**Background**

Builders of small machines with hand-turned lead screws need to show how far a slide has travelled, right at the spindle. They want a mechanical digital position indicator: a four-figure counter that slips over the spindle, is driven by it and needs no power. It will sell on machines and as a spare part. Some 50,000 a year are expected.

**Goals**

- One spindle turn adds 01.00 (1 mm of travel). It counts up and down through 99.99.
- Figures at least 4 mm high, in a row across the spindle, read from the side and a little toward the handwheel. Decimals stand out from whole millimetres, and the last place can be read between figures.
- After any carry, in either direction, each figure has moved its full step within 2 degrees.
- Reversing the spindle loses no more than 0.01 mm.
- Fitted and zeroed from the front with one common key.

**Constraints**

- Spindle 14 mm, for an H7 bore.
- Held against turning by a 6 +0.1 mm hole in the machine wall, 22 mm from the spindle axis. A spacer plate may be used instead: two 2 mm square pegs, 5 mm long, 16 mm apart, on a line 18 mm from the axis on the same side. The back stays free round the spindle, 27 mm across and 3.5 mm deep.
- At most 37 mm wide, 52 mm long and 40 mm high from the machine wall; under 50 g.
- Up to 200 rpm and 70 °C, with vibration and splashes of oil and coolant, also at the wall.
- Running drag under 0.2 N·m. At room temperature the housing withstands a 3 N·m twist by hand.
- Middle price: cost matters, but after a dependable count.
- The maker is a precision plastics moulder with a small turning shop. Moulds may have one slide at most, moulded pieces are not machined afterwards, and assembly is by hand.

---

**Ten turns for one, round a corner**

One spindle turn is 100 counts. A figure wheel shows ten, so the last wheel must turn ten times as fast as the spindle: 2,000 rpm at the 200 rpm limit. The figures stand in a row across the spindle, so the wheels' axis lies square to it. Wheels on an axis parallel to the spindle would need only spur gears, but their figures would then run along the spindle.

A single bevel pair fails on size. With an 11-tooth pinion at module 0.5 the large gear needs 110 teeth and is 55 mm across, against 37 mm allowed. I split the ratio: 44 teeth on the shaft drive 11, and a 30-tooth spur wheel on that pinion drives 12 on the last wheel. 44/11 × 30/12 = 10.

At module 0.4 the 30- and 12-tooth gears would sit only 8.4 mm apart, which puts a 14.8 mm figure wheel inside the shaft. A 28-tooth idler moves the wheel axis out to 19.6 mm (11.6 + 8.0). The drum then clears the 17.2 mm shaft body by 3.6 mm.

A 14.8 mm drum gives each figure 46.5/10 = 4.65 mm, enough for figures 4 mm high. The last wheel also carries 100 ticks, 0.001 mm each. The two decimal wheels are red, the others black.

**Hiding the carry**

Each stage needs driving teeth, a locking surface and a ring gear, 0.85 + 0.85 + 1.7 = 3.4 mm of width. Beside the figures, three stages would stretch the 20.5 mm row to 30.7 mm. With 2.1 mm for the gears, two 1.3 mm plates and two 1.5 mm walls, that makes 38.4 mm: too wide, and the teeth would show. So the carry goes inside the drums.

A nine-tooth pinion sits on a fixed carrier between two wheels. Three of its teeth are longer along the axis, and two of these lie against a smooth bore in the lower wheel, which locks the pinion. Once a turn, two driving teeth move it and a notch lets a long tooth through. It turns three teeth, and so does the 30-tooth ring in the next wheel: 36 degrees.

At speed the lock must stop a wheel that has just been thrown round. The blow pushes the pinion toward the wheel axle, and a 1.5 mm moulded pin is soft. I therefore close a cup of 4.6 mm round the pinion's 4.5 mm tips to back it up.

**The shaft, its thrust and its seal**

The shaft is free-cutting steel, bored 14 H7. Its collar is 20 mm across, so an M4 set screw gets 3 mm of thread. The steel comes to about 3.1 cm³ × 7.85 = 24 g. That rules out die-cast zinc for the housing: its side walls alone (135 × 21 × 1.5 mm) would weigh about 28 g, and the two together pass 50 g. The housing is PA6.

A 2 mm foam pad seals the back. Pressed to 1.5 mm over about 800 mm², at roughly 0.06 MPa, it pushes the housing against the shaft with 50 N. The shaft's shoulder alone would bear on only 29 mm² of nylon. A bought 16 × 22 × 0.5 shim ring spreads the load over about 80 mm², or 0.6 MPa, and another thickness of ring corrects the bevel mesh. Greased, it drags about 50 N × 0.15 × 8.3 mm = 0.06 N·m.

At the front, a 17.5 × 1.5 O-ring lies on a 17.7 mm groove in a 20.2 mm case bore. The gap is 1.25 mm, a squeeze of about 16%. Nylon swells in damp air, so I start well above 10%.

**Holding the housing still**

A 3 N·m twist puts 3/0.022 = 136 N on the torque pin. The pin is 5.9 mm across and 5.5 mm long, and enters the wall by 3.8 mm past the pressed pad. It is cored to about 2.7 mm at its root, where the section modulus is 19 mm³. With the force right at the tip, 5 mm out, the stress is 136 × 5/19 = 36 MPa. Conditioned PA6 yields at about 45 MPa at room temperature.

**Pieces for 50,000 a year**

This volume pays for a mould for every rigid plastic piece.

- Case and base: main walls of 1.5 to 1.6 mm, closed by an ultrasonic shear joint that melts 0.25 mm over 1 mm of depth. A screwed cover would need its own gasket. The case's display face slopes 20 degrees toward the handwheel and takes the mould's only slide.
- Window: clear copolyester, placed in the case mould. A bevelled flange keys it, since I don't count on the two plastics bonding.
- Wheels, drive gear and bevel pinion: acetal. Idler and transfer pinions: PA6, so that their teeth run against a different plastic; their bores run on nylon and rely on grease. Gate marks are sunk 0.5 mm, except on the bevel pinion, whose free small end takes the gate. One mould makes the red and black number wheels; figures are hot stamped afterwards.
- Gear plate: glass-filled PA6, for stiff stub axles. The end plate is unfilled, so that it stretches over the axles.
- Axles: two stainless wires, 1.5 mm, knurled at one end.
- Shaft: both journals, gear seat and bore are cut in one chucking.
- Foam and its double-sided polyester film: cut on a steel-rule die.

The set screw, O-ring and shim ring are bought.

**Building the counter**

1. Drive the axles into the gear plate. Slide on the bevel pinion, idler and last wheel.
2. Drop each transfer pinion into its greased cup. Thread carriers and wheels on in turn, all timed to one reading, and press on the end plate.
3. Lay the greased shim ring on the base and press the counter into its sockets.
4. Press the drive gear on the shaft, fit the O-ring and lower the shaft into mesh.
5. Lower the case, turn the counter both ways, then weld.
6. Fit the set screw and stick on the pad.

**Check against the brief**

- 01.00 a turn, 99.99 both ways: met by the tooth counts.
- Figures and colours: met, 4 mm figures on a 4.65 mm pitch. Reading between figures: open. There is no index line, so the fine scale is read by eye against the window; a line must be added.
- Full step within 2 degrees: missed on the first carry after a reversal. Play adds up from wheel to wheel, and I estimate the last one moves only 29 to 31 degrees at first. No count is lost. Tighter bores would risk binding. Instead, before release each number wheel needs a light click spring that draws it through the play to its full step. The model still lacks these springs. The springs' force has to be worked out and tried on samples, since the shaft feels each one tenfold, all three at once as 99.99 turns to 00.00, and the drag has only 0.05 N·m to spare.
- Reversal within 0.01 mm: to be tested. I estimate 0.7 count in the gears. The pin's play of up to 0.23 mm at 22 mm adds 0.2, which leaves little margin, so the moulding tolerances have to be added up before release.
- 200 rpm and vibration: to be tested on first samples, since the lock takes a blow at each carry and only friction holds the set screw. The blow still has to be worked out.
- 70 °C: missed as drawn. Under the foam's push the base creeps and the bevel gear sinks, by an estimated 0.2 mm when hot; the teeth run tight at about 0.22. With so little room, the base needs stiffer ribs under the shim ring. The drive gear also outgrows its steel seat by about 17.5 × 0.0001 × 47 = 0.08 mm, its whole press, so it needs a key. The window is of a copolyester grade with its glass transition above 100 °C, since common PETG softens at about 80 °C.
- Splashes: missed when hot and damp, otherwise to be tested. The weld, the O-ring and the pressed foam close the outside, but the window's edge may not bond, and oil that creeps along the spindle meets only grease at the rear bearing. Hot and damp together, the O-ring's squeeze falls to about 9%, and with the thinnest cord to some 3%. That is too little: the groove must be shallower, and the drag worked out again. If samples leak elsewhere, the window's edge and rear bearing need seals.
- Drag under 0.2 N·m: estimated at 0.15 without the click springs, to be tested with them.
- 3 N·m twist: the torque pin holds by calculation, at 36 MPa; the base round it and the spacer plate's peg holes are to be tested.
- Size: met, 33 × 47 mm and 34.7 mm from the wall with the pad pressed, against 37 × 52 × 40 mm.
- Mass: met, 42 g against 50 g.
- Spindle, wall hole and free recess: met, with a 14 H7 bore, a 5.9 mm pin and 27.4 × 3.5 mm. Pegs: not shown. Their holes narrow to 2.04 mm at the pegs' tips, so the tolerance has to be worked out.
- One key from the front: met, 2 mm hexagon.
- Mould and labour limits: met. The wheels have no timing marks, so assembly needs care.
- Price: not costed; moulds, pieces and assembly time have to be.

Two smaller trade-offs remain. The drive gear's press seat is only 2 mm long, so the gear relies on the shaft's flange to sit square. The M4 hole is tapped after reaming, so the bore must be checked for burrs.

design.py (build123d, millimetres) builds the pieces and their assembly, and ends with product, the parts list, where each made piece names the folder of its shop programs. Its other words: bodies: what moves as one, the first standing still; joins: how the copies of a body hold; joints: a tree, each at 0 in the pose drawn; couples: gears, screws, belts and cables; followers: pushed along until they touch; order: each copy with the way it comes from, and how far; show: about six seconds of the product at work; stands: false if it is held, hung or bolted down; mounted: what a wall, door or bench holds; comes_out: pulls right out; pushed: stays until it is moved on; part_of: the larger machine; yearly: how many are made in a year; spec: the ratings, loads, sizes and flows of such a product.

FILE: design.py
"""Mechanical position indicator: hollow shaft 14 mm, four number wheels, 01.00 for each turn."""
from itertools import pairwise
from math import acos, cos, degrees, pi, radians, sin, tan

from build123d import *


# Housing. Heights count from the back of the base; the shaft is the z axis and the display faces -y.
half_width, nose, corner = 16.5, 30.5, 3.6
base_h, knee_h, shoulder_h, top_h, ring_h = 3, 14, 24.6, 26, 26.3
side_draft, lean, slope = 1, 3, 20  # of the sides, the lower front and the display face
top_bevel, top_corner, edge_r, ring_d = 2, 2.4, 0.6, 24.5
panel, label, label_y = (25, 7.4, 0.1), (10, 6, 0.3), -18.7  # shallow fields in the top: width, length, depth
window_w, window_h, window_z, window_sink, lens_rise = 22, 6, 18.5, 0.6, 0.5
wall, floor, deck_h, boss_h = 1.5, 1.6, 5, 7
window_lap, window_flange, window_key = 0.6, 0.8, 0.4
rib_y, rib_t, thin_wall, inner_r, lead_in = -17, 0.9, 1.1, 0.5, 0.3
guard_y, guard_l = -8.2, 3
play, shaft_float, end_play, slack = 0.2, 0.15, 0.1, 0.1  # shaft's bearings and thrust faces, counter's thrust faces, seats at rest
counter_play, stub_play = 0.05, 0.07  # the counter's bores on the steel axles and on moulded pins
axle_press, end_press, knurl_press = 0.01, 0.04, 0.08  # interference under an axle's knurl, on its plain end, under the drive gear
tenon_press, grip_r = 0.1, 0.3  # crush ribs in the gear plate's socket
seat_knurl = 0.2  # depth of the straight knurl under the drive gear
gate_seat_d, gate_seat_h = 1, 0.5  # sinks a gate's mark below a running face
gate_notch_w, gate_notch_l = 2, 1  # the same in the drive gear's rim

# Ultrasonic shear joint, as moulded: the skirt slips over the tongue, then sinks by weld_depth while weld_bite melts and the ribs' tips crush.
skirt, weld_bite, weld_depth, flash_room, crush = 0.8, 0.25, 1, 0.6, 0.3
tongue = skirt + slack

# Back of the base, to the mounting pattern of this size: wall hole 6 +0.1, spacer plate with 2 mm pegs
torque_pin_d, torque_pin_l, torque_pin_y = 5.9, 5.5, -22
recess_d, recess_h = 27.5, 3.5
peg_hole, peg_depth, peg_gap, peg_y = 2.1, 5, 16, -18  # drafted to 2 at the floor
gasket_t, film_t = 2, 0.2  # free thickness; the fitter presses the foam to 1.5 against the machine wall
gasket_hole, gasket_pin_hole, gasket_peg_hole = 27, 7, 3
pegs = [(-peg_gap / 2, peg_y), (peg_gap / 2, peg_y)]

# Hollow shaft: bore 14 H7 for the machine's spindle, set screw M4. The foam keeps its shoulder seated on a greased shim ring.
bore, collar_d, shaft_top, bore_chamfer, collar_chamfer = 14, 20, 33, 0.7, 0.4
screw_d, screw_pitch, screw_l, screw_z, screw_angle = 4, 0.7, 5, shaft_top - 3.4, 210  # the collar's wall gives 3 mm of thread
shim_bore, shim_d, shim_t = 16, 22, 0.5  # DIN 988; its thickness sets the depth of the bevel mesh
journal_d, body_d, seat_d, flange_d, small_chamfer = shim_bore - slack, 17.2, 17.5, 22.5, 0.2
body_z, seat_z, flange_z, flange_top = boss_h + shim_t, 18, 20.5, 21.3
oring_d, cord, groove_d, groove_w, groove_z = 17.5, 1.5, 17.7, 2, 23.2  # gland for an O-ring 17.5 x 1.5, which still seals once the case has swollen
seal_lead, seal_lead_angle = 1.1, 18  # the case's bore opens wider than the O-ring

# Gear train, 44/11 x 30/12 = 10, with its three axes level and in line
module, pressure_angle, backlash, shift = 0.4, radians(20), 0.05, 0.3
bevel_module, bevel_backlash, long_tip, root_room = 0.5, 0.2, 0.05, 0.25  # the teeth stay in mesh over the shaft's float, and free as the base sags
drive_teeth, bevel_teeth, spur_teeth, idler_teeth, fine_teeth = 44, 11, 30, 28, 12
axis_z, bevel_toe, bevel_heel, spur_w, idler_w, idler_hub, stub_d = 15.3, 9.3, 11.3, 1.3, 1.5, 1.8, 2.2
drive_r, bevel_r = bevel_module * drive_teeth / 2, bevel_module * bevel_teeth / 2
drive_tip = bevel_r - bevel_module * (1 - shift) - long_tip  # from the pinion's axis
idler_y = -module * (spur_teeth + idler_teeth) / 2
wheel_y = idler_y - module * (idler_teeth + fine_teeth) / 2

# Number wheels and the carry inside them
wheel_d, wheel_w, wheel_pitch, fine_w = 14.8, 4.2, 5, 5.5
ticks, tick_w, tick_depth, tick_l, long_tick_l = 100, 0.2, 0.15, 1, 1.5
reading = (1, 0, 1, 0)  # lowest wheel first
ring_teeth, pinion_teeth, carry_teeth, carry_shift = 30, 9, 3, 0.4
ring_tip_r, ring_root_r, pinion_tip_r, tip_room = 5.8, 6.6, 2.25, 0.25
lock_r, notch_room, lock_root_r = 5.78, 0.07, 1.35  # the locking bore, its notch, and the root of the pinion's long teeth that lie on it
cup_play = 0.1  # over the pinion's tips: the carrier's cup backs the pinion up when its lock stops a wheel
web, roof, lock_w, segment_w, hub_d, pinion_pin_d = 0.8, 0.6, 0.85, 0.85, 3.2, 1.5
axle_d, tail_l, tail_angle = 1.5, 9.4, -54  # the second axle runs through the carriers' tails
wheel_gap = wheel_pitch - wheel_w
ring_depth = wheel_w - web - lock_w - segment_w
pinion_offset = module * (ring_teeth - pinion_teeth) / 2
pocket_r, pocket_top = pinion_tip_r + cup_play / 2, wheel_gap / 2 + ring_depth - roof - end_play
pinion_start, pinion_end = end_play - wheel_gap / 2 - segment_w - lock_w, pocket_top - end_play
carrier_xs = (-wheel_pitch, 0, wheel_pitch)
fine_x = carrier_xs[0] - wheel_gap / 2 - fine_w
wheel_gate, pinion_gate, gear_gate = (1.2, 0), (1.2, 0), (1.5, 0)

# Side plates
plate_x, plate_t, plate_top, tenon_front, tenon_back = 13, 1.3, 18, -22.5, -11.5
gear_x, rib_x = end_play - plate_x, plate_x + plate_t
ribs = [(-rib_x, 0), (-rib_x, rib_y), (rib_x, rib_y)]  # of the case: over the gear plate's foot and over both tenons
tail_y, tail_z = wheel_y + tail_l * cos(radians(tail_angle)), axis_z + tail_l * sin(radians(tail_angle))

FOOT = (Align.CENTER, Align.CENTER, Align.MIN)


def display_y(z):
    return (z - knee_h) * tan(radians(slope)) + (knee_h - base_h) * tan(radians(lean)) - nose


window_plane = Plane((0, display_y(window_z), window_z), (1, 0, 0), (0, -cos(radians(slope)), sin(radians(slope))))


def level(z):
    return Plane.XY.offset(z)


def outline(inset=0):
    """The housing's plan: one round end and two cut corners."""
    r, front, cut = half_width - inset, inset - nose, corner - 0.6 * inset
    with BuildSketch(mode=Mode.PRIVATE) as plan:
        with BuildLine():
            Polyline((-r, 0), (-r, front + cut), (cut - r, front), (r - cut, front), (r, front + cut), (r, 0))
            ThreePointArc((r, 0), (0, r), (-r, 0))
        make_face()
    return plan.sketch


def case_body(t, radius):
    """The case's outside, or the room that lies t inside it. Rows: height, half width, front, corner."""
    knee, shoulder, cut = knee_h - t / 5, shoulder_h - t / 2, corner - 0.6 * t
    side = lambda z: half_width - t - (z - base_h) * tan(radians(side_draft))
    front = lambda z: display_y(z) + t / cos(radians(slope))
    rows = [(base_h, side(base_h), t - nose, cut), (knee, side(knee), front(knee), cut), (shoulder, side(shoulder), front(shoulder), cut),
            (top_h - t, side(shoulder) - top_bevel + t / 2, front(shoulder) + top_bevel - t / 3, top_corner)]
    with BuildPart(mode=Mode.PRIVATE) as body:
        with BuildSketch(Plane.XZ) as section:
            Polygon((0, base_h), *[(r, z) for z, r, _, _ in rows if z != knee], (0, top_h - t), align=None)
        revolve(revolution_arc=90)
        extrude(section.sketch, amount=nose + 1, dir=(0, -1, 0))
        for low, high in pairwise(Vector(r - c, y, z) for z, r, y, c in rows):
            for along in (Vector(1, 0), Vector(1, 1)):  # the front, and its cut corner
                split(bisect_by=Plane(low, z_dir=(high - low).cross(along)))
        mirror(about=Plane.YZ)
        fillet([e for e in body.edges() if e.center().Z > base_h + 1 and abs(e.center().Y) > 1], radius)
    return body.part


def toothed(count, shift, tip=None, root=None, thinner=backlash / 2, every=1, m=module):
    """An involute gear's outline, with a tooth on +x."""
    pitch_r = m * count / 2
    base_r = pitch_r * cos(pressure_angle)
    tip, root = tip or pitch_r + m * (1 + shift), root or pitch_r - m * (1.25 - shift)
    half = (m * (pi / 2 + 2 * shift * tan(pressure_angle)) - thinner) / (2 * pitch_r) + tan(pressure_angle) - pressure_angle
    flank = []
    for k in range(5):
        r = base_r + (tip - base_r) * (k / 4) ** 2
        roll = acos(base_r / r)
        flank.append(Vector(r, 0).rotate(Axis.Z, degrees(half - tan(roll) + roll)))
    with BuildSketch(mode=Mode.PRIVATE) as tooth:
        with BuildLine():
            Polyline((tip, 0), (root / 2, 0), flank[0] * 0.7, flank[0])
            Spline(flank)
            RadiusArc(flank[-1], (tip, 0), tip)
        make_face()
        mirror(about=Plane.XZ)
    with BuildSketch(mode=Mode.PRIVATE) as gear:
        Circle(root)
        with PolarLocations(0, count // every):
            add(tooth.sketch)
    return gear.sketch


def ring_gaps(bore_r=ring_tip_r, wider=backlash / 2, every=1):
    return toothed(ring_teeth, carry_shift, ring_root_r, bore_r, -wider, every)


def gate_seat(at, z):
    with Locations((*at, z)):
        Cylinder(gate_seat_d / 2, 2 * gate_seat_h, mode=Mode.SUBTRACT)


def make_window():
    with BuildPart() as window:
        with BuildSketch(level(-wall)):  # flange; the case flows behind its two bevels and holds it both ways
            Rectangle(window_w + 2 * window_lap, window_h + 2 * window_lap)
        extrude(amount=window_flange)
        chamfer(window.edges().filter_by(Axis.X).group_by(Axis.Z)[0], window_key)
        with BuildSketch(Plane.YZ):  # magnifying lens
            with BuildLine():
                y = window_h / 2
                Polyline((-y, -window_sink), (-y, -wall), (y, -wall), (y, -window_sink))
                ThreePointArc((y, -window_sink), (0, lens_rise - window_sink), (-y, -window_sink))
            make_face()
        extrude(amount=window_w / 2, both=True)
    return window.part


def make_case():
    bearing_r, bearing_z, land_z = (collar_d + play) / 2, flange_top + shaft_float, deck_h - weld_depth
    with BuildPart() as case:
        add(case_body(0, edge_r))
        add(case_body(wall, inner_r), mode=Mode.SUBTRACT)
        for z, inset in ((base_h, skirt - small_chamfer), (base_h + small_chamfer, skirt), (land_z - weld_bite - slack, skirt),
                         (land_z, tongue + weld_bite), (deck_h + flash_room, tongue + weld_bite)):
            with BuildSketch(level(z)):  # shear joint: flash trap, lead-in, ramp and weld land
                add(outline(inset))
        loft(ruled=True, mode=Mode.SUBTRACT)
        with BuildSketch(level(top_h)):
            Circle(ring_d / 2)
        extrude(amount=ring_h - top_h, taper=30)
        for width, length, depth in (panel, label):
            with Locations((0, label_y, top_h)):
                Box(width, length, 2 * depth, mode=Mode.SUBTRACT)
        with BuildSketch(level(bearing_z)):  # front bearing
            Circle(flange_d / 2)
        extrude(amount=top_h - wall - bearing_z, taper=-1)
        with Locations((0, 0, bearing_z)):
            Cylinder(bearing_r, ring_h, align=FOOT, mode=Mode.SUBTRACT)
            Cone(bearing_r + seal_lead * tan(radians(seal_lead_angle)), bearing_r, seal_lead, align=FOOT, mode=Mode.SUBTRACT)
        chamfer(case.edges().group_by(Axis.Z)[-1].sort_by(SortBy.LENGTH)[0], small_chamfer)
        with BuildSketch(level(plate_top + crush)):  # ribs hold the side plates down
            with Locations(ribs):
                Rectangle(2 * rib_t, rib_t)
        extrude(amount=shoulder_h - plate_top - crush, taper=-0.5)
        for x, y in ribs:
            with BuildSketch(Plane.YZ.offset(x)):  # their tips crush on the plates as the weld sinks
                Polygon((y, plate_top - crush), (y + crush, plate_top + crush), (y - crush, plate_top + crush), align=None)
            extrude(amount=rib_t, both=True)
        with BuildSketch(window_plane.offset(-window_sink)):
            Rectangle(window_w, window_h)
        extrude(amount=wall, taper=-45, mode=Mode.SUBTRACT)
        add(window_plane * make_window(), mode=Mode.SUBTRACT)
    return case.part


def make_base():
    socket_x, socket_y, socket_l = plate_x + plate_t / 2, (tenon_front + tenon_back) / 2, tenon_back - tenon_front
    with BuildPart() as base:
        with BuildSketch():
            add(outline())
        extrude(amount=base_h)
        with BuildSketch(level(base_h)):  # weld tongue
            add(outline(tongue))
        extrude(amount=deck_h - base_h)
        with BuildSketch(level(deck_h)) as pocket:
            add(outline(tongue + thin_wall))
            Circle(recess_d / 2 + wall, mode=Mode.SUBTRACT)
            with Locations((-socket_x, socket_y), (socket_x, socket_y)):
                Rectangle(plate_t + 2 * thin_wall, socket_l + 2 * thin_wall, mode=Mode.SUBTRACT)
            fillet(pocket.vertices(), edge_r)
        extrude(amount=floor - deck_h, mode=Mode.SUBTRACT)
        draft(base.faces(Select.LAST).filter_by(lambda f: floor + 0.1 < f.center().Z < deck_h - 0.1), level(deck_h), 1)
        fillet(base.edges().filter_by_position(Axis.Z, floor - 0.01, floor + 0.01), inner_r / 2)
        with BuildSketch(level(floor)):  # the torque pin runs up to the deck, and a rib ties it to both sockets
            with Locations((0, torque_pin_y)):
                Circle(torque_pin_d / 2)
                Rectangle(2 * socket_x, thin_wall)
        extrude(amount=deck_h - floor, taper=1)
        with BuildSketch(level(deck_h)):  # a post keeps the idler on its stub
            with Locations((gear_x + idler_w + play + thin_wall / 2, guard_y)):
                Rectangle(thin_wall, guard_l)
        extrude(amount=axis_z - deck_h, taper=0.5)
        chamfer(base.edges().group_by(Axis.Z)[-1], lead_in)
        for x, room in ((-socket_x, slack), (socket_x, 3 * slack)):  # sockets; the end plate's takes up the counter's length
            with Locations((x, socket_y, floor)):
                Box(plate_t + room, socket_l + slack, deck_h - floor, align=FOOT, mode=Mode.SUBTRACT)
            with BuildSketch(level(deck_h - lead_in)):
                with Locations((x, socket_y)):
                    Rectangle(plate_t + room, socket_l + slack)
            extrude(amount=lead_in, taper=-30, mode=Mode.SUBTRACT)
        with Locations((-socket_x, socket_y, floor)):  # four crush ribs grip the gear plate's tenon
            with GridLocations(plate_t - tenon_press + 2 * grip_r, socket_l / 2, 2, 2):
                Cylinder(grip_r, deck_h - floor - 2 * lead_in, align=FOOT)
        with BuildSketch(level(deck_h)):  # rear bearing, and four ribs that carry and centre the shim ring
            Circle(journal_d / 2 + wall)
            with PolarLocations((journal_d + shim_d) / 4 + thin_wall, 4, 45):
                Rectangle((shim_d - journal_d) / 2, thin_wall)
        extrude(amount=body_z - deck_h, taper=1)
        with Locations((0, 0, boss_h)):
            Cylinder((shim_d + play) / 2, shim_t, align=FOOT, mode=Mode.SUBTRACT)
        Cylinder((journal_d + play) / 2, boss_h, align=FOOT, mode=Mode.SUBTRACT)
        with BuildSketch():
            Circle(recess_d / 2)
        extrude(amount=recess_h, taper=1, mode=Mode.SUBTRACT)
        for size, z, height, mode in ((peg_hole + 2 * thin_wall, floor, peg_depth + thin_wall - floor, Mode.ADD), (peg_hole, 0, peg_depth, Mode.SUBTRACT)):
            with BuildSketch(level(z)):
                with Locations(pegs):
                    Rectangle(size, size)
            extrude(amount=height, taper=0.5, mode=mode)
        with BuildSketch():
            with Locations((0, torque_pin_y)):
                Circle(torque_pin_d / 2)
        extrude(amount=-torque_pin_l, taper=0.5)
        tip, *_, root = base.edges(Select.LAST).filter_by(GeomType.CIRCLE).sort_by(Axis.Z)
        chamfer(tip, inner_r)
        fillet(root, inner_r)
        with BuildSketch(level(deck_h)):
            with Locations((0, torque_pin_y)):
                Circle(torque_pin_d / 2 - wall)
        extrude(amount=wall - deck_h - torque_pin_l, taper=1, mode=Mode.SUBTRACT)
    return base.part


def make_gasket(thickness=gasket_t):
    with BuildPart() as gasket:
        with BuildSketch():
            add(outline())
            Circle(gasket_hole / 2, mode=Mode.SUBTRACT)
            with Locations((0, torque_pin_y)):
                Circle(gasket_pin_hole / 2, mode=Mode.SUBTRACT)
            with Locations(pegs):
                Circle(gasket_peg_hole / 2, mode=Mode.SUBTRACT)
        extrude(amount=thickness)
    return gasket.part


def make_adhesive_film():
    return make_gasket(film_t)


def make_hollow_shaft():
    c, groove_from, groove_to = small_chamfer, groove_z - groove_w / 2, groove_z + groove_w / 2
    profile = [(bore, recess_h + c), (bore + 2 * c, recess_h), (journal_d - 2 * c, recess_h), (journal_d, recess_h + c), (journal_d, body_z),
               (body_d, body_z), (body_d, seat_z - 2 * c), (seat_d, seat_z), (seat_d, flange_z), (flange_d, flange_z), (flange_d, flange_top),
               (collar_d, flange_top), (collar_d, groove_from - c), (collar_d - 2 * c, groove_from), (groove_d, groove_from),
               (groove_d, groove_to), (collar_d - 2 * c, groove_to), (collar_d, groove_to + c),
               (collar_d, shaft_top - collar_chamfer), (collar_d - 2 * collar_chamfer, shaft_top), (bore + 2 * bore_chamfer, shaft_top), (bore, shaft_top - bore_chamfer)]
    with BuildPart() as shaft:
        with BuildSketch(Plane.XZ):
            Polygon([(d / 2, z) for d, z in profile], align=None)
        revolve()
        with BuildSketch(Plane.YZ):
            with Locations((0, screw_z)):
                Circle(screw_d / 2)
        extrude(amount=collar_d, mode=Mode.SUBTRACT)
    return shaft.part


def make_drive_gear():
    """Bevel gear about its cone's apex, teeth downward; pressed on the shaft's knurl."""
    tip, root, back, bore_r = drive_tip, bevel_r + bevel_module * (1 + shift) + root_room, flange_z - axis_z, (seat_d - knurl_press) / 2
    toe, heel = bevel_toe / drive_r, bevel_heel / drive_r
    half_gap = lambda z: bevel_module * pi / 4 + (bevel_backlash - backlash) / 2 + (bevel_r + bevel_module * shift - z) * tan(pressure_angle)
    with BuildPart(mode=Mode.PRIVATE) as gap:
        for k in (toe - 0.02, heel + 0.02):
            with BuildSketch(Plane.YZ.offset(k * drive_r)):
                Polygon([(k * side * half_gap(z), k * z) for side, z in ((-1, tip - 0.1), (1, tip - 0.1), (1, root), (-1, root))], align=None)
        loft(ruled=True)
    with BuildPart() as gear:
        with BuildSketch(Plane.XZ):
            Polygon((bore_r, root * toe + 0.1), (bevel_toe, root * toe + 0.1), (bevel_toe, tip * toe), (bevel_heel, tip * heel), (bevel_heel, back),
                    (bore_r + small_chamfer, back), (bore_r, back - small_chamfer), align=None)
        revolve()
        with PolarLocations(0, drive_teeth):
            add(gap.part, mode=Mode.SUBTRACT)
        with BuildSketch(level(back)):
            with Locations((bevel_heel, 0)):
                SlotCenterToCenter(gate_notch_w, 2 * gate_seat_h, rotation=90)
        extrude(amount=-gate_notch_l, mode=Mode.SUBTRACT)
    return gear.part


def make_bevel_pinion():
    """Spur wheel and bevel pinion in one; the cone's apex lies on the shaft's axis."""
    teeth = toothed(bevel_teeth, shift, root=drive_tip - root_room, thinner=backlash, m=bevel_module).rotate(Axis.Z, 90)
    with BuildPart() as pinion:
        for from_apex in (-gear_x - spur_w, bevel_toe):
            with BuildSketch(level(-gear_x - from_apex)):
                add(teeth)
                scale(by=from_apex / drive_r, about=(0, 0, 0))
        loft(ruled=True)
        with BuildSketch():
            add(toothed(spur_teeth, shift))
        extrude(amount=spur_w)
        Hole((stub_d + stub_play) / 2)
    return pinion.part


def make_idler():
    with BuildPart() as idler:
        with BuildSketch():
            add(toothed(idler_teeth, -shift))
        extrude(amount=idler_w)
        Cylinder(hub_d / 2 + play, idler_hub, align=FOOT)
        Hole((stub_d + stub_play) / 2)
        gate_seat(gear_gate, idler_hub)
    return idler.part


def drum(width):
    """A wheel's drum. Its upper face is hollowed to a locking bore with one notch, and a wider bore that leaves two driving teeth."""
    notch = ring_gaps(lock_r, notch_room, every=ring_teeth)
    with BuildPart(mode=Mode.PRIVATE) as wheel:
        with BuildSketch(level(width)):
            Circle(wheel_d / 2)
        extrude(amount=-width, taper=0.5)
        with BuildSketch(level(width)):
            Circle(ring_root_r)
            Polygon((0, 0), *[Vector(wheel_d, 0).rotate(Axis.Z, side * 360 / ring_teeth) for side in (-1, 1)], align=None, mode=Mode.SUBTRACT)
            add(ring_gaps())
            add(notch)
            Circle(hub_d / 2, mode=Mode.SUBTRACT)
        extrude(amount=-segment_w, mode=Mode.SUBTRACT)
        with BuildSketch(level(width - segment_w)):
            add(notch)
            Circle(hub_d / 2, mode=Mode.SUBTRACT)
        extrude(amount=-lock_w, mode=Mode.SUBTRACT)
    return wheel.part


def make_number_wheel():
    """One mould for red and black. The digits, which the maker hot stamps on the drum, are left off."""
    with BuildPart() as wheel:
        add(drum(wheel_w))
        with BuildSketch():  # inner ring gear
            add(ring_gaps())
        extrude(amount=ring_depth, mode=Mode.SUBTRACT)
        Hole((axle_d + counter_play) / 2)
        gate_seat(wheel_gate, wheel_w)
    return wheel.part


def make_fine_wheel():
    with BuildPart() as wheel:
        add(drum(fine_w))
        with BuildSketch(level(fine_w - segment_w - lock_w)):  # cored out, but for a ring on which the pinion's end runs
            Circle(lock_r)
            Circle(pinion_offset + web / 2, mode=Mode.SUBTRACT)
            Circle(pinion_offset - web / 2)
            Circle(hub_d / 2, mode=Mode.SUBTRACT)
        extrude(amount=thin_wall + segment_w + lock_w - fine_w, mode=Mode.SUBTRACT)
        with BuildSketch():
            add(toothed(fine_teeth, shift))
        extrude(amount=gear_x - fine_x)
        for count, length in ((ticks, tick_l), (ticks // 5, long_tick_l)):
            with PolarLocations(wheel_d / 2, count):
                Box(2 * tick_depth, tick_w, length, align=FOOT, mode=Mode.SUBTRACT)
        Hole((axle_d + counter_play) / 2)
        gate_seat(wheel_gate, gear_x - fine_x)
    return wheel.part


def make_transfer_pinion():
    """Every third tooth is long, and locks on the lower wheel's bore."""
    with BuildPart() as pinion:
        with BuildSketch(level(pinion_start)):
            add(toothed(pinion_teeth, carry_shift, pinion_tip_r, lock_root_r, every=carry_teeth))
        extrude(amount=lock_w)
        with BuildSketch(level(pinion_start + lock_w)):
            add(toothed(pinion_teeth, carry_shift, pinion_tip_r))
        extrude(amount=pinion_end - pinion_start - lock_w)
        Hole((pinion_pin_d + stub_play) / 2)
        gate_seat(pinion_gate, pinion_end)
    return pinion.part

def make_carrier():
    """Stands still between two wheels, and holds the transfer pinion's pin in a cup inside the higher one."""
    thickness = wheel_gap - 2 * end_play
    with BuildPart() as carrier:
        with BuildSketch():
            Circle(wheel_d / 2 - end_play)
            with BuildLine():
                Polyline((0, -ring_tip_r), (tail_l, -hub_d / 2 + play), (tail_l, hub_d / 2 - play), (0, ring_tip_r), close=True)
            make_face()
        extrude(amount=thickness / 2, both=True)
        with BuildSketch():
            with Locations((pinion_offset, 0)):
                Circle(pinion_tip_r + tip_room + web)
            Circle(hub_d / 2)
            Circle(ring_tip_r - tip_room, mode=Mode.INTERSECT)
        extrude(amount=pocket_top + roof)
        with Locations((pinion_offset, 0, 0)):
            Cylinder(pocket_r, 2 * pocket_top, mode=Mode.SUBTRACT)
        with Locations((pinion_offset, 0, pinion_start)):
            Cylinder(pinion_pin_d / 2, pocket_top - pinion_start, align=FOOT)
        fillet(carrier.edges(Select.LAST).filter_by(GeomType.CIRCLE).sort_by(Axis.Z)[-1], end_play)
        with Locations((tail_l, 0, 0)):  # the tails' sleeves space the carriers
            Cylinder(hub_d / 2, wheel_pitch)
        with Locations((0, 0, 0), (tail_l, 0, 0)):
            Hole((axle_d + counter_play) / 2)
    return carrier.part

def side_plate(back_edge, bosses, hole, stubs=(), way=1):
    """Drawn in the housing's y and z. Bosses and stub axles stand on its inner face, which is z = 0."""
    with BuildPart(mode=Mode.PRIVATE) as plate:
        with BuildSketch() as shape:
            Polygon((tenon_front, floor), (tenon_back, floor), *back_edge, (tenon_front, plate_top), align=None)
            fillet(shape.vertices(), inner_r)
        extrude(amount=-way * plate_t)
        for at, length in bosses:
            with BuildSketch():
                with Locations(at):
                    Circle(hub_d / 2)
            extrude(amount=way * length, taper=1)
        for y, length in stubs:
            with Locations((y, axis_z, 0)):
                Cylinder(stub_d / 2, length, align=FOOT)
        with Locations((wheel_y, axis_z, 0), (tail_y, tail_z, 0)):
            Hole(hole / 2)
        chamfer(plate.edges(Select.LAST).filter_by(GeomType.CIRCLE), end_play)
    return plate.part


tail_boss = ((tail_y, tail_z), plate_x - carrier_xs[-1] - wheel_pitch / 2)


def make_gear_plate():
    """Stands on its tenon and on a foot under the bevel pinion's stub, where the teeth press it onto the base's deck."""
    back_edge = [(tenon_back, boss_h), (-2 * stub_d, boss_h), (-stub_d, deck_h), (stub_d, deck_h), (stub_d, plate_top)]
    with BuildPart() as plate:
        add(side_plate(back_edge, [tail_boss], axle_d - axle_press, [(0, plate_x - bevel_toe), (idler_y, idler_hub + end_play)]))
        with Locations((tail_y, tail_z, 0)):  # the axle grips in the plate, and only slips through the boss
            Cylinder((axle_d + counter_play) / 2, plate_x, align=FOOT, mode=Mode.SUBTRACT)
    return plate.part


def make_end_plate():
    """Unfilled, so that its bosses stretch over the axles' plain ends."""
    wheel_boss = ((wheel_y, axis_z), plate_x - carrier_xs[-1] - wheel_gap / 2 - wheel_w - end_play)
    return side_plate([(tenon_back, plate_top)], [tail_boss, wheel_boss], axle_d - end_press, way=-1)


def make_axle():
    """Driven through the gear plate from outside, plain end first, until its one knurled end is flush; no bore passes over the knurl."""
    with BuildPart() as axle:
        Cylinder(axle_d / 2, 2 * (plate_x + plate_t))
        chamfer(axle.edges().filter_by(GeomType.CIRCLE), small_chamfer)
    return axle.part


def make_shim_ring():
    with BuildPart() as ring:
        Cylinder(shim_d / 2, shim_t, align=FOOT)
        Hole(shim_bore / 2)
    return ring.part


def make_set_screw():
    with BuildPart() as screw:
        with Locations((0, 0, -screw_l)):
            Cylinder(screw_d / 2, screw_l, align=FOOT)
        chamfer(screw.edges().sort_by(Axis.Z)[-1], 0.45)
        chamfer(screw.edges().sort_by(Axis.Z)[0], 0.75)
        with BuildSketch():
            RegularPolygon(1, 6, major_radius=False)
        extrude(amount=-2, mode=Mode.SUBTRACT)
        with Locations((0, 0, -screw_l)):  # cup point
            Cone(screw_d / 4, 0, 0.6, align=FOOT, mode=Mode.SUBTRACT)
    return screw.part


def make_o_ring():
    with BuildPart() as ring:
        Torus((oring_d + cord) / 2, cord / 2)
    return ring.part


housing = Pos(0, 0, torque_pin_l)  # the torque pin's tip is the lowest point
pinion_y, pinion_z = wheel_y + pinion_offset * cos(radians(tail_angle)), axis_z + pinion_offset * sin(radians(tail_angle))


def across(x, y, z=axis_z, angle=0):
    """The place of a piece whose axis runs along +x."""
    return housing * Plane((x, y, z), (0, 1, 0), (1, 0, 0)).location * Rot(0, 0, angle)


if __name__ == "__main__":
    notch = [tail_angle - 36 * (digit + 0.5) for digit in reading]  # each wheel carries halfway from 9 to 0
    wheel_places = [across(x + wheel_gap / 2, wheel_y, angle=angle) for x, angle in zip(carrier_xs, notch[1:])]
    spur_angle = notch[0] * fine_teeth / spur_teeth
    shaft_place = housing * Rot(0, 0, screw_angle)
    number_wheel, carrier, transfer_pinion, axle = make_number_wheel(), make_carrier(), make_transfer_pinion(), make_axle()
    assembly = Compound(children=[
        housing * make_base(),  # Base-1
        housing * make_case(),  # Case-1
        housing * window_plane.location * make_window(),  # Window-1
        housing * Pos(0, 0, -film_t) * make_adhesive_film(),  # Adhesive film-1
        housing * Pos(0, 0, -film_t - gasket_t) * make_gasket(),  # Gasket-1
        housing * Pos(0, 0, boss_h) * make_shim_ring(),  # Shim ring-1
        shaft_place * make_hollow_shaft(),  # Hollow shaft-1
        shaft_place * Pos(bore / 2 + screw_l, 0, screw_z) * Rot(0, 90, 0) * make_set_screw(),  # Set screw-1
        housing * Pos(0, 0, groove_z) * make_o_ring(),  # O-ring-1
        housing * Pos(0, 0, axis_z) * Rot(0, 0, spur_angle * bevel_teeth / drive_teeth) * make_drive_gear(),  # Drive gear-1
        across(gear_x, 0, angle=spur_angle) * make_bevel_pinion(),  # Bevel pinion-1
        across(gear_x, idler_y, angle=(180 - notch[0] * fine_teeth) / idler_teeth) * make_idler(),  # Idler-1
        across(-plate_x, 0, 0) * make_gear_plate(),  # Gear plate-1
        across(plate_x, 0, 0) * make_end_plate(),  # End plate-1
        *[across(0, y, z) * axle for y, z in ((wheel_y, axis_z), (tail_y, tail_z))],  # Axle
        across(fine_x, wheel_y, angle=notch[0]) * make_fine_wheel(),  # Fine wheel-1
        wheel_places[0] * number_wheel,  # Red wheel-1
        *[place * number_wheel for place in wheel_places[1:]],  # Black wheel
        *[across(x, wheel_y, angle=tail_angle) * carrier for x in carrier_xs],  # Carrier
        *[across(x, pinion_y, pinion_z, tail_angle + 180) * transfer_pinion for x in carrier_xs],  # Transfer pinion
    ])

wheels = ["Fine wheel-1", "Red wheel-1", "Black wheel-1", "Black wheel-2"]
stages = (1, 2, 3)
UP, DOWN, RIGHT, LEFT = [0, 0, 1], [0, 0, -1], [1, 0, 0], [-1, 0, 0]
SCREW_WAY = [cos(radians(screw_angle)), sin(radians(screw_angle)), 0]


def made(folder, material, finish):
    return {"folder": folder, "material": material, "finish": finish}


def hinge(name, x, y, z=axis_z, axis=LEFT):
    return {"name": name, "type": "hinge", "on": "housing", "moves": name, "at": [x, y, z + torque_pin_l], "axis": axis}


def put(copy, way, travel=35):
    return {"put": [copy], "from": way, "travel": travel}


product = {
    "name": "Digital position indicator",
    "yearly": 50000,
    "pieces": {
        "Base": made("base", "PA6", "black plastic"),
        "Case": made("case", "PA6", "#d9661f plastic"),
        "Window": made("window", "copolyester", "clear"),
        "Adhesive film": made("adhesive_film", "PET", "#ddd6c6 plastic"),
        "Gasket": made("gasket", "foam", "black rubber"),  # closed-cell polyethylene foam
        "Hollow shaft": made("hollow_shaft", "free-cutting steel 11SMnPb30", "blackened steel"),
        "Set screw": {"bought": f"cup point socket set screw ISO 4029 M{screw_d}x{screw_l}", "material": "steel", "finish": "blackened steel",
                      "threads": [{"male": True, "d": screw_d, "pitch": screw_pitch, "from": [0, 0, 0], "to": [0, 0, -screw_l]}]},
        "O-ring": {"bought": f"ORING {oring_d}x{cord}", "material": "rubber NBR"},
        "Shim ring": {"bought": f"shim ring {shim_bore} x {shim_d} x {shim_t}, steel, DIN 988", "material": "steel strip, cold rolled", "finish": "steel", "grams": 0.7},
        "Drive gear": made("drive_gear", "acetal (POM)", "white plastic"),
        "Bevel pinion": made("bevel_pinion", "acetal (POM)", "white plastic"),
        "Idler": made("idler", "PA6", "black plastic"),
        "Gear plate": made("gear_plate", "PA6-GF30", "black plastic"),
        "End plate": made("end_plate", "PA6", "black plastic"),
        "Axle": made("axle", "stainless steel 304", "stainless steel"),
        "Fine wheel": made("fine_wheel", "acetal (POM)", "#d8383c plastic"),
        "Red wheel": made("number_wheel", "acetal (POM)", "#d8383c plastic"),
        "Black wheel": made("number_wheel", "acetal (POM)", "black plastic"),
        "Carrier": made("carrier", "PA6", "black plastic"),
        "Transfer pinion": made("transfer_pinion", "PA6", "white plastic"),
    },
    "bodies": {
        "housing": ["Base-1"],
        "shaft": ["Hollow shaft-1", "O-ring-1", "Drive gear-1"],
        "screw": ["Set screw-1"],
        "bevel pinion": ["Bevel pinion-1"],
        "idler": ["Idler-1"],
        **{f"wheel {k}": [copy] for k, copy in enumerate(wheels)},
        **{f"carry {k}": [f"Transfer pinion-{k}"] for k in stages},
    },
    "joins": [
        ["Case-1", "Base-1", "weld"],  # ultrasonic shear joint
        ["Case-1", "Window-1", "overmould"],
        ["Adhesive film-1", "Base-1", "glue"],  # the film is sticky on both sides and no glue is added
        ["Gasket-1", "Adhesive film-1", "glue"],
        ["Drive gear-1", "Hollow shaft-1", "press"],  # this seat and one end of each axle are knurled, and drawn smooth
        ["Gear plate-1", "Base-1", "press"],
        *[[plate, axle, "press"] for plate in ("Gear plate-1", "End plate-1") for axle in ("Axle-1", "Axle-2")],
    ],
    "joints": [
        hinge("shaft", 0, 0, axis=DOWN),
        {"name": "set screw", "type": "screw", "on": "shaft", "moves": "screw", "at": [0, 0, screw_z + torque_pin_l], "axis": SCREW_WAY,
         "pitch": screw_pitch, "range": [-90, 1620], "comes_out": True},  # its stop is the machine's spindle, met at 0 and not drawn
        hinge("bevel pinion", gear_x, 0),
        hinge("idler", gear_x, idler_y),
        *[hinge(f"wheel {k}", (k - 1.5) * wheel_pitch, wheel_y) for k in range(len(wheels))],
        *[hinge(f"carry {k}", x, pinion_y, pinion_z) for k, x in zip(stages, carrier_xs)],
    ],
    "couples": [
        {"follows": "bevel pinion", "drive": "shaft", "ratio": drive_teeth / bevel_teeth, "between": ["Bevel pinion-1", "Drive gear-1"]},
        {"follows": "idler", "drive": "bevel pinion", "ratio": -spur_teeth / idler_teeth, "between": ["Idler-1", "Bevel pinion-1"]},
        {"follows": "wheel 0", "drive": "idler", "ratio": -idler_teeth / fine_teeth, "between": [wheels[0], "Idler-1"]},
        *[{"follows": f"wheel {k}", "drive": f"carry {k}", "ratio": pinion_teeth / ring_teeth, "between": [wheels[k], f"Transfer pinion-{k}"]} for k in stages],
    ],
    "followers": [{"joint": f"carry {k}", "between": [f"Transfer pinion-{k}", wheels[k - 1]], "pushed": True} for k in stages],
    "order": [
        *[{"group": f"stage {k}", "steps": [{"put": [f"Carrier-{k}"]}, put(f"Transfer pinion-{k}", LEFT, 8)]} for k in stages],
        {"group": "counter", "steps": [
            {"put": ["Gear plate-1"]},
            *[put(copy, LEFT) for copy in ("Axle-1", "Axle-2")],
            *[put(copy, RIGHT) for copy in ("Bevel pinion-1", "Idler-1", wheels[0])],
            *[put(copy, RIGHT) for k in stages for copy in (f"@stage {k}", wheels[k])],
            put("End plate-1", RIGHT, 12)]},
        {"group": "drive", "steps": [{"put": ["Hollow shaft-1"]}, put("Drive gear-1", DOWN, 20), put("O-ring-1", UP, 15)]},  # the ring is greased and stretched over the collar
        {"group": "cover", "steps": [{"put": ["Window-1"]}, put("Case-1", UP)]},  # in the mould: the case is shot round the window
        {"group": "pad", "steps": [{"put": ["Gasket-1"]}, put("Adhesive film-1", UP, 10)]},  # laminated as sheet, and cut in one stroke on a liner
        {"put": ["Base-1"]},
        put("Shim ring-1", UP, 15),  # greased, like both bearings, the gears and the carriers' cups
        put("@counter", UP),
        put("@drive", UP),
        put("@cover", UP),
        put("Set screw-1", SCREW_WAY, 10),
        put("@pad", DOWN, 10),
    ],
    "show": [{"move": {"shaft": angle}, "seconds": seconds, "steady": True}
             for angle, seconds in ((28.8, 0.6), (32.6, 2.4), (64.8, 0.6), (68.6, 2.4), (100, 0.6))],
    "stands": False,
    "mounted": ["Base-1"],  # the spindle carries the shaft, and the wall only holds the torque pin
    "part_of": "machine slide with a lead screw",
    "spec": {
        "size": [2 * half_width, half_width + nose, shaft_top + torque_pin_l],
        "grams": 42,
        "work": [{"drive": "shaft", "by": "hand", "out": "wheel 0", "travel": 3600}],
        "loads": [{"joint": "shaft", "newton_metres": 0.15},  # drag of seal, thrust face and gears
                  {"on": "Hollow shaft-1", "newtons": 50, "way": DOWN},  # the pressed foam pushes the base against the shaft's shoulder
                  {"on": "Base-1", "newtons": 150, "way": RIGHT, "at": [0, torque_pin_y, torque_pin_l / 3]}],  # a hand twists the housing against its pin
    },
}
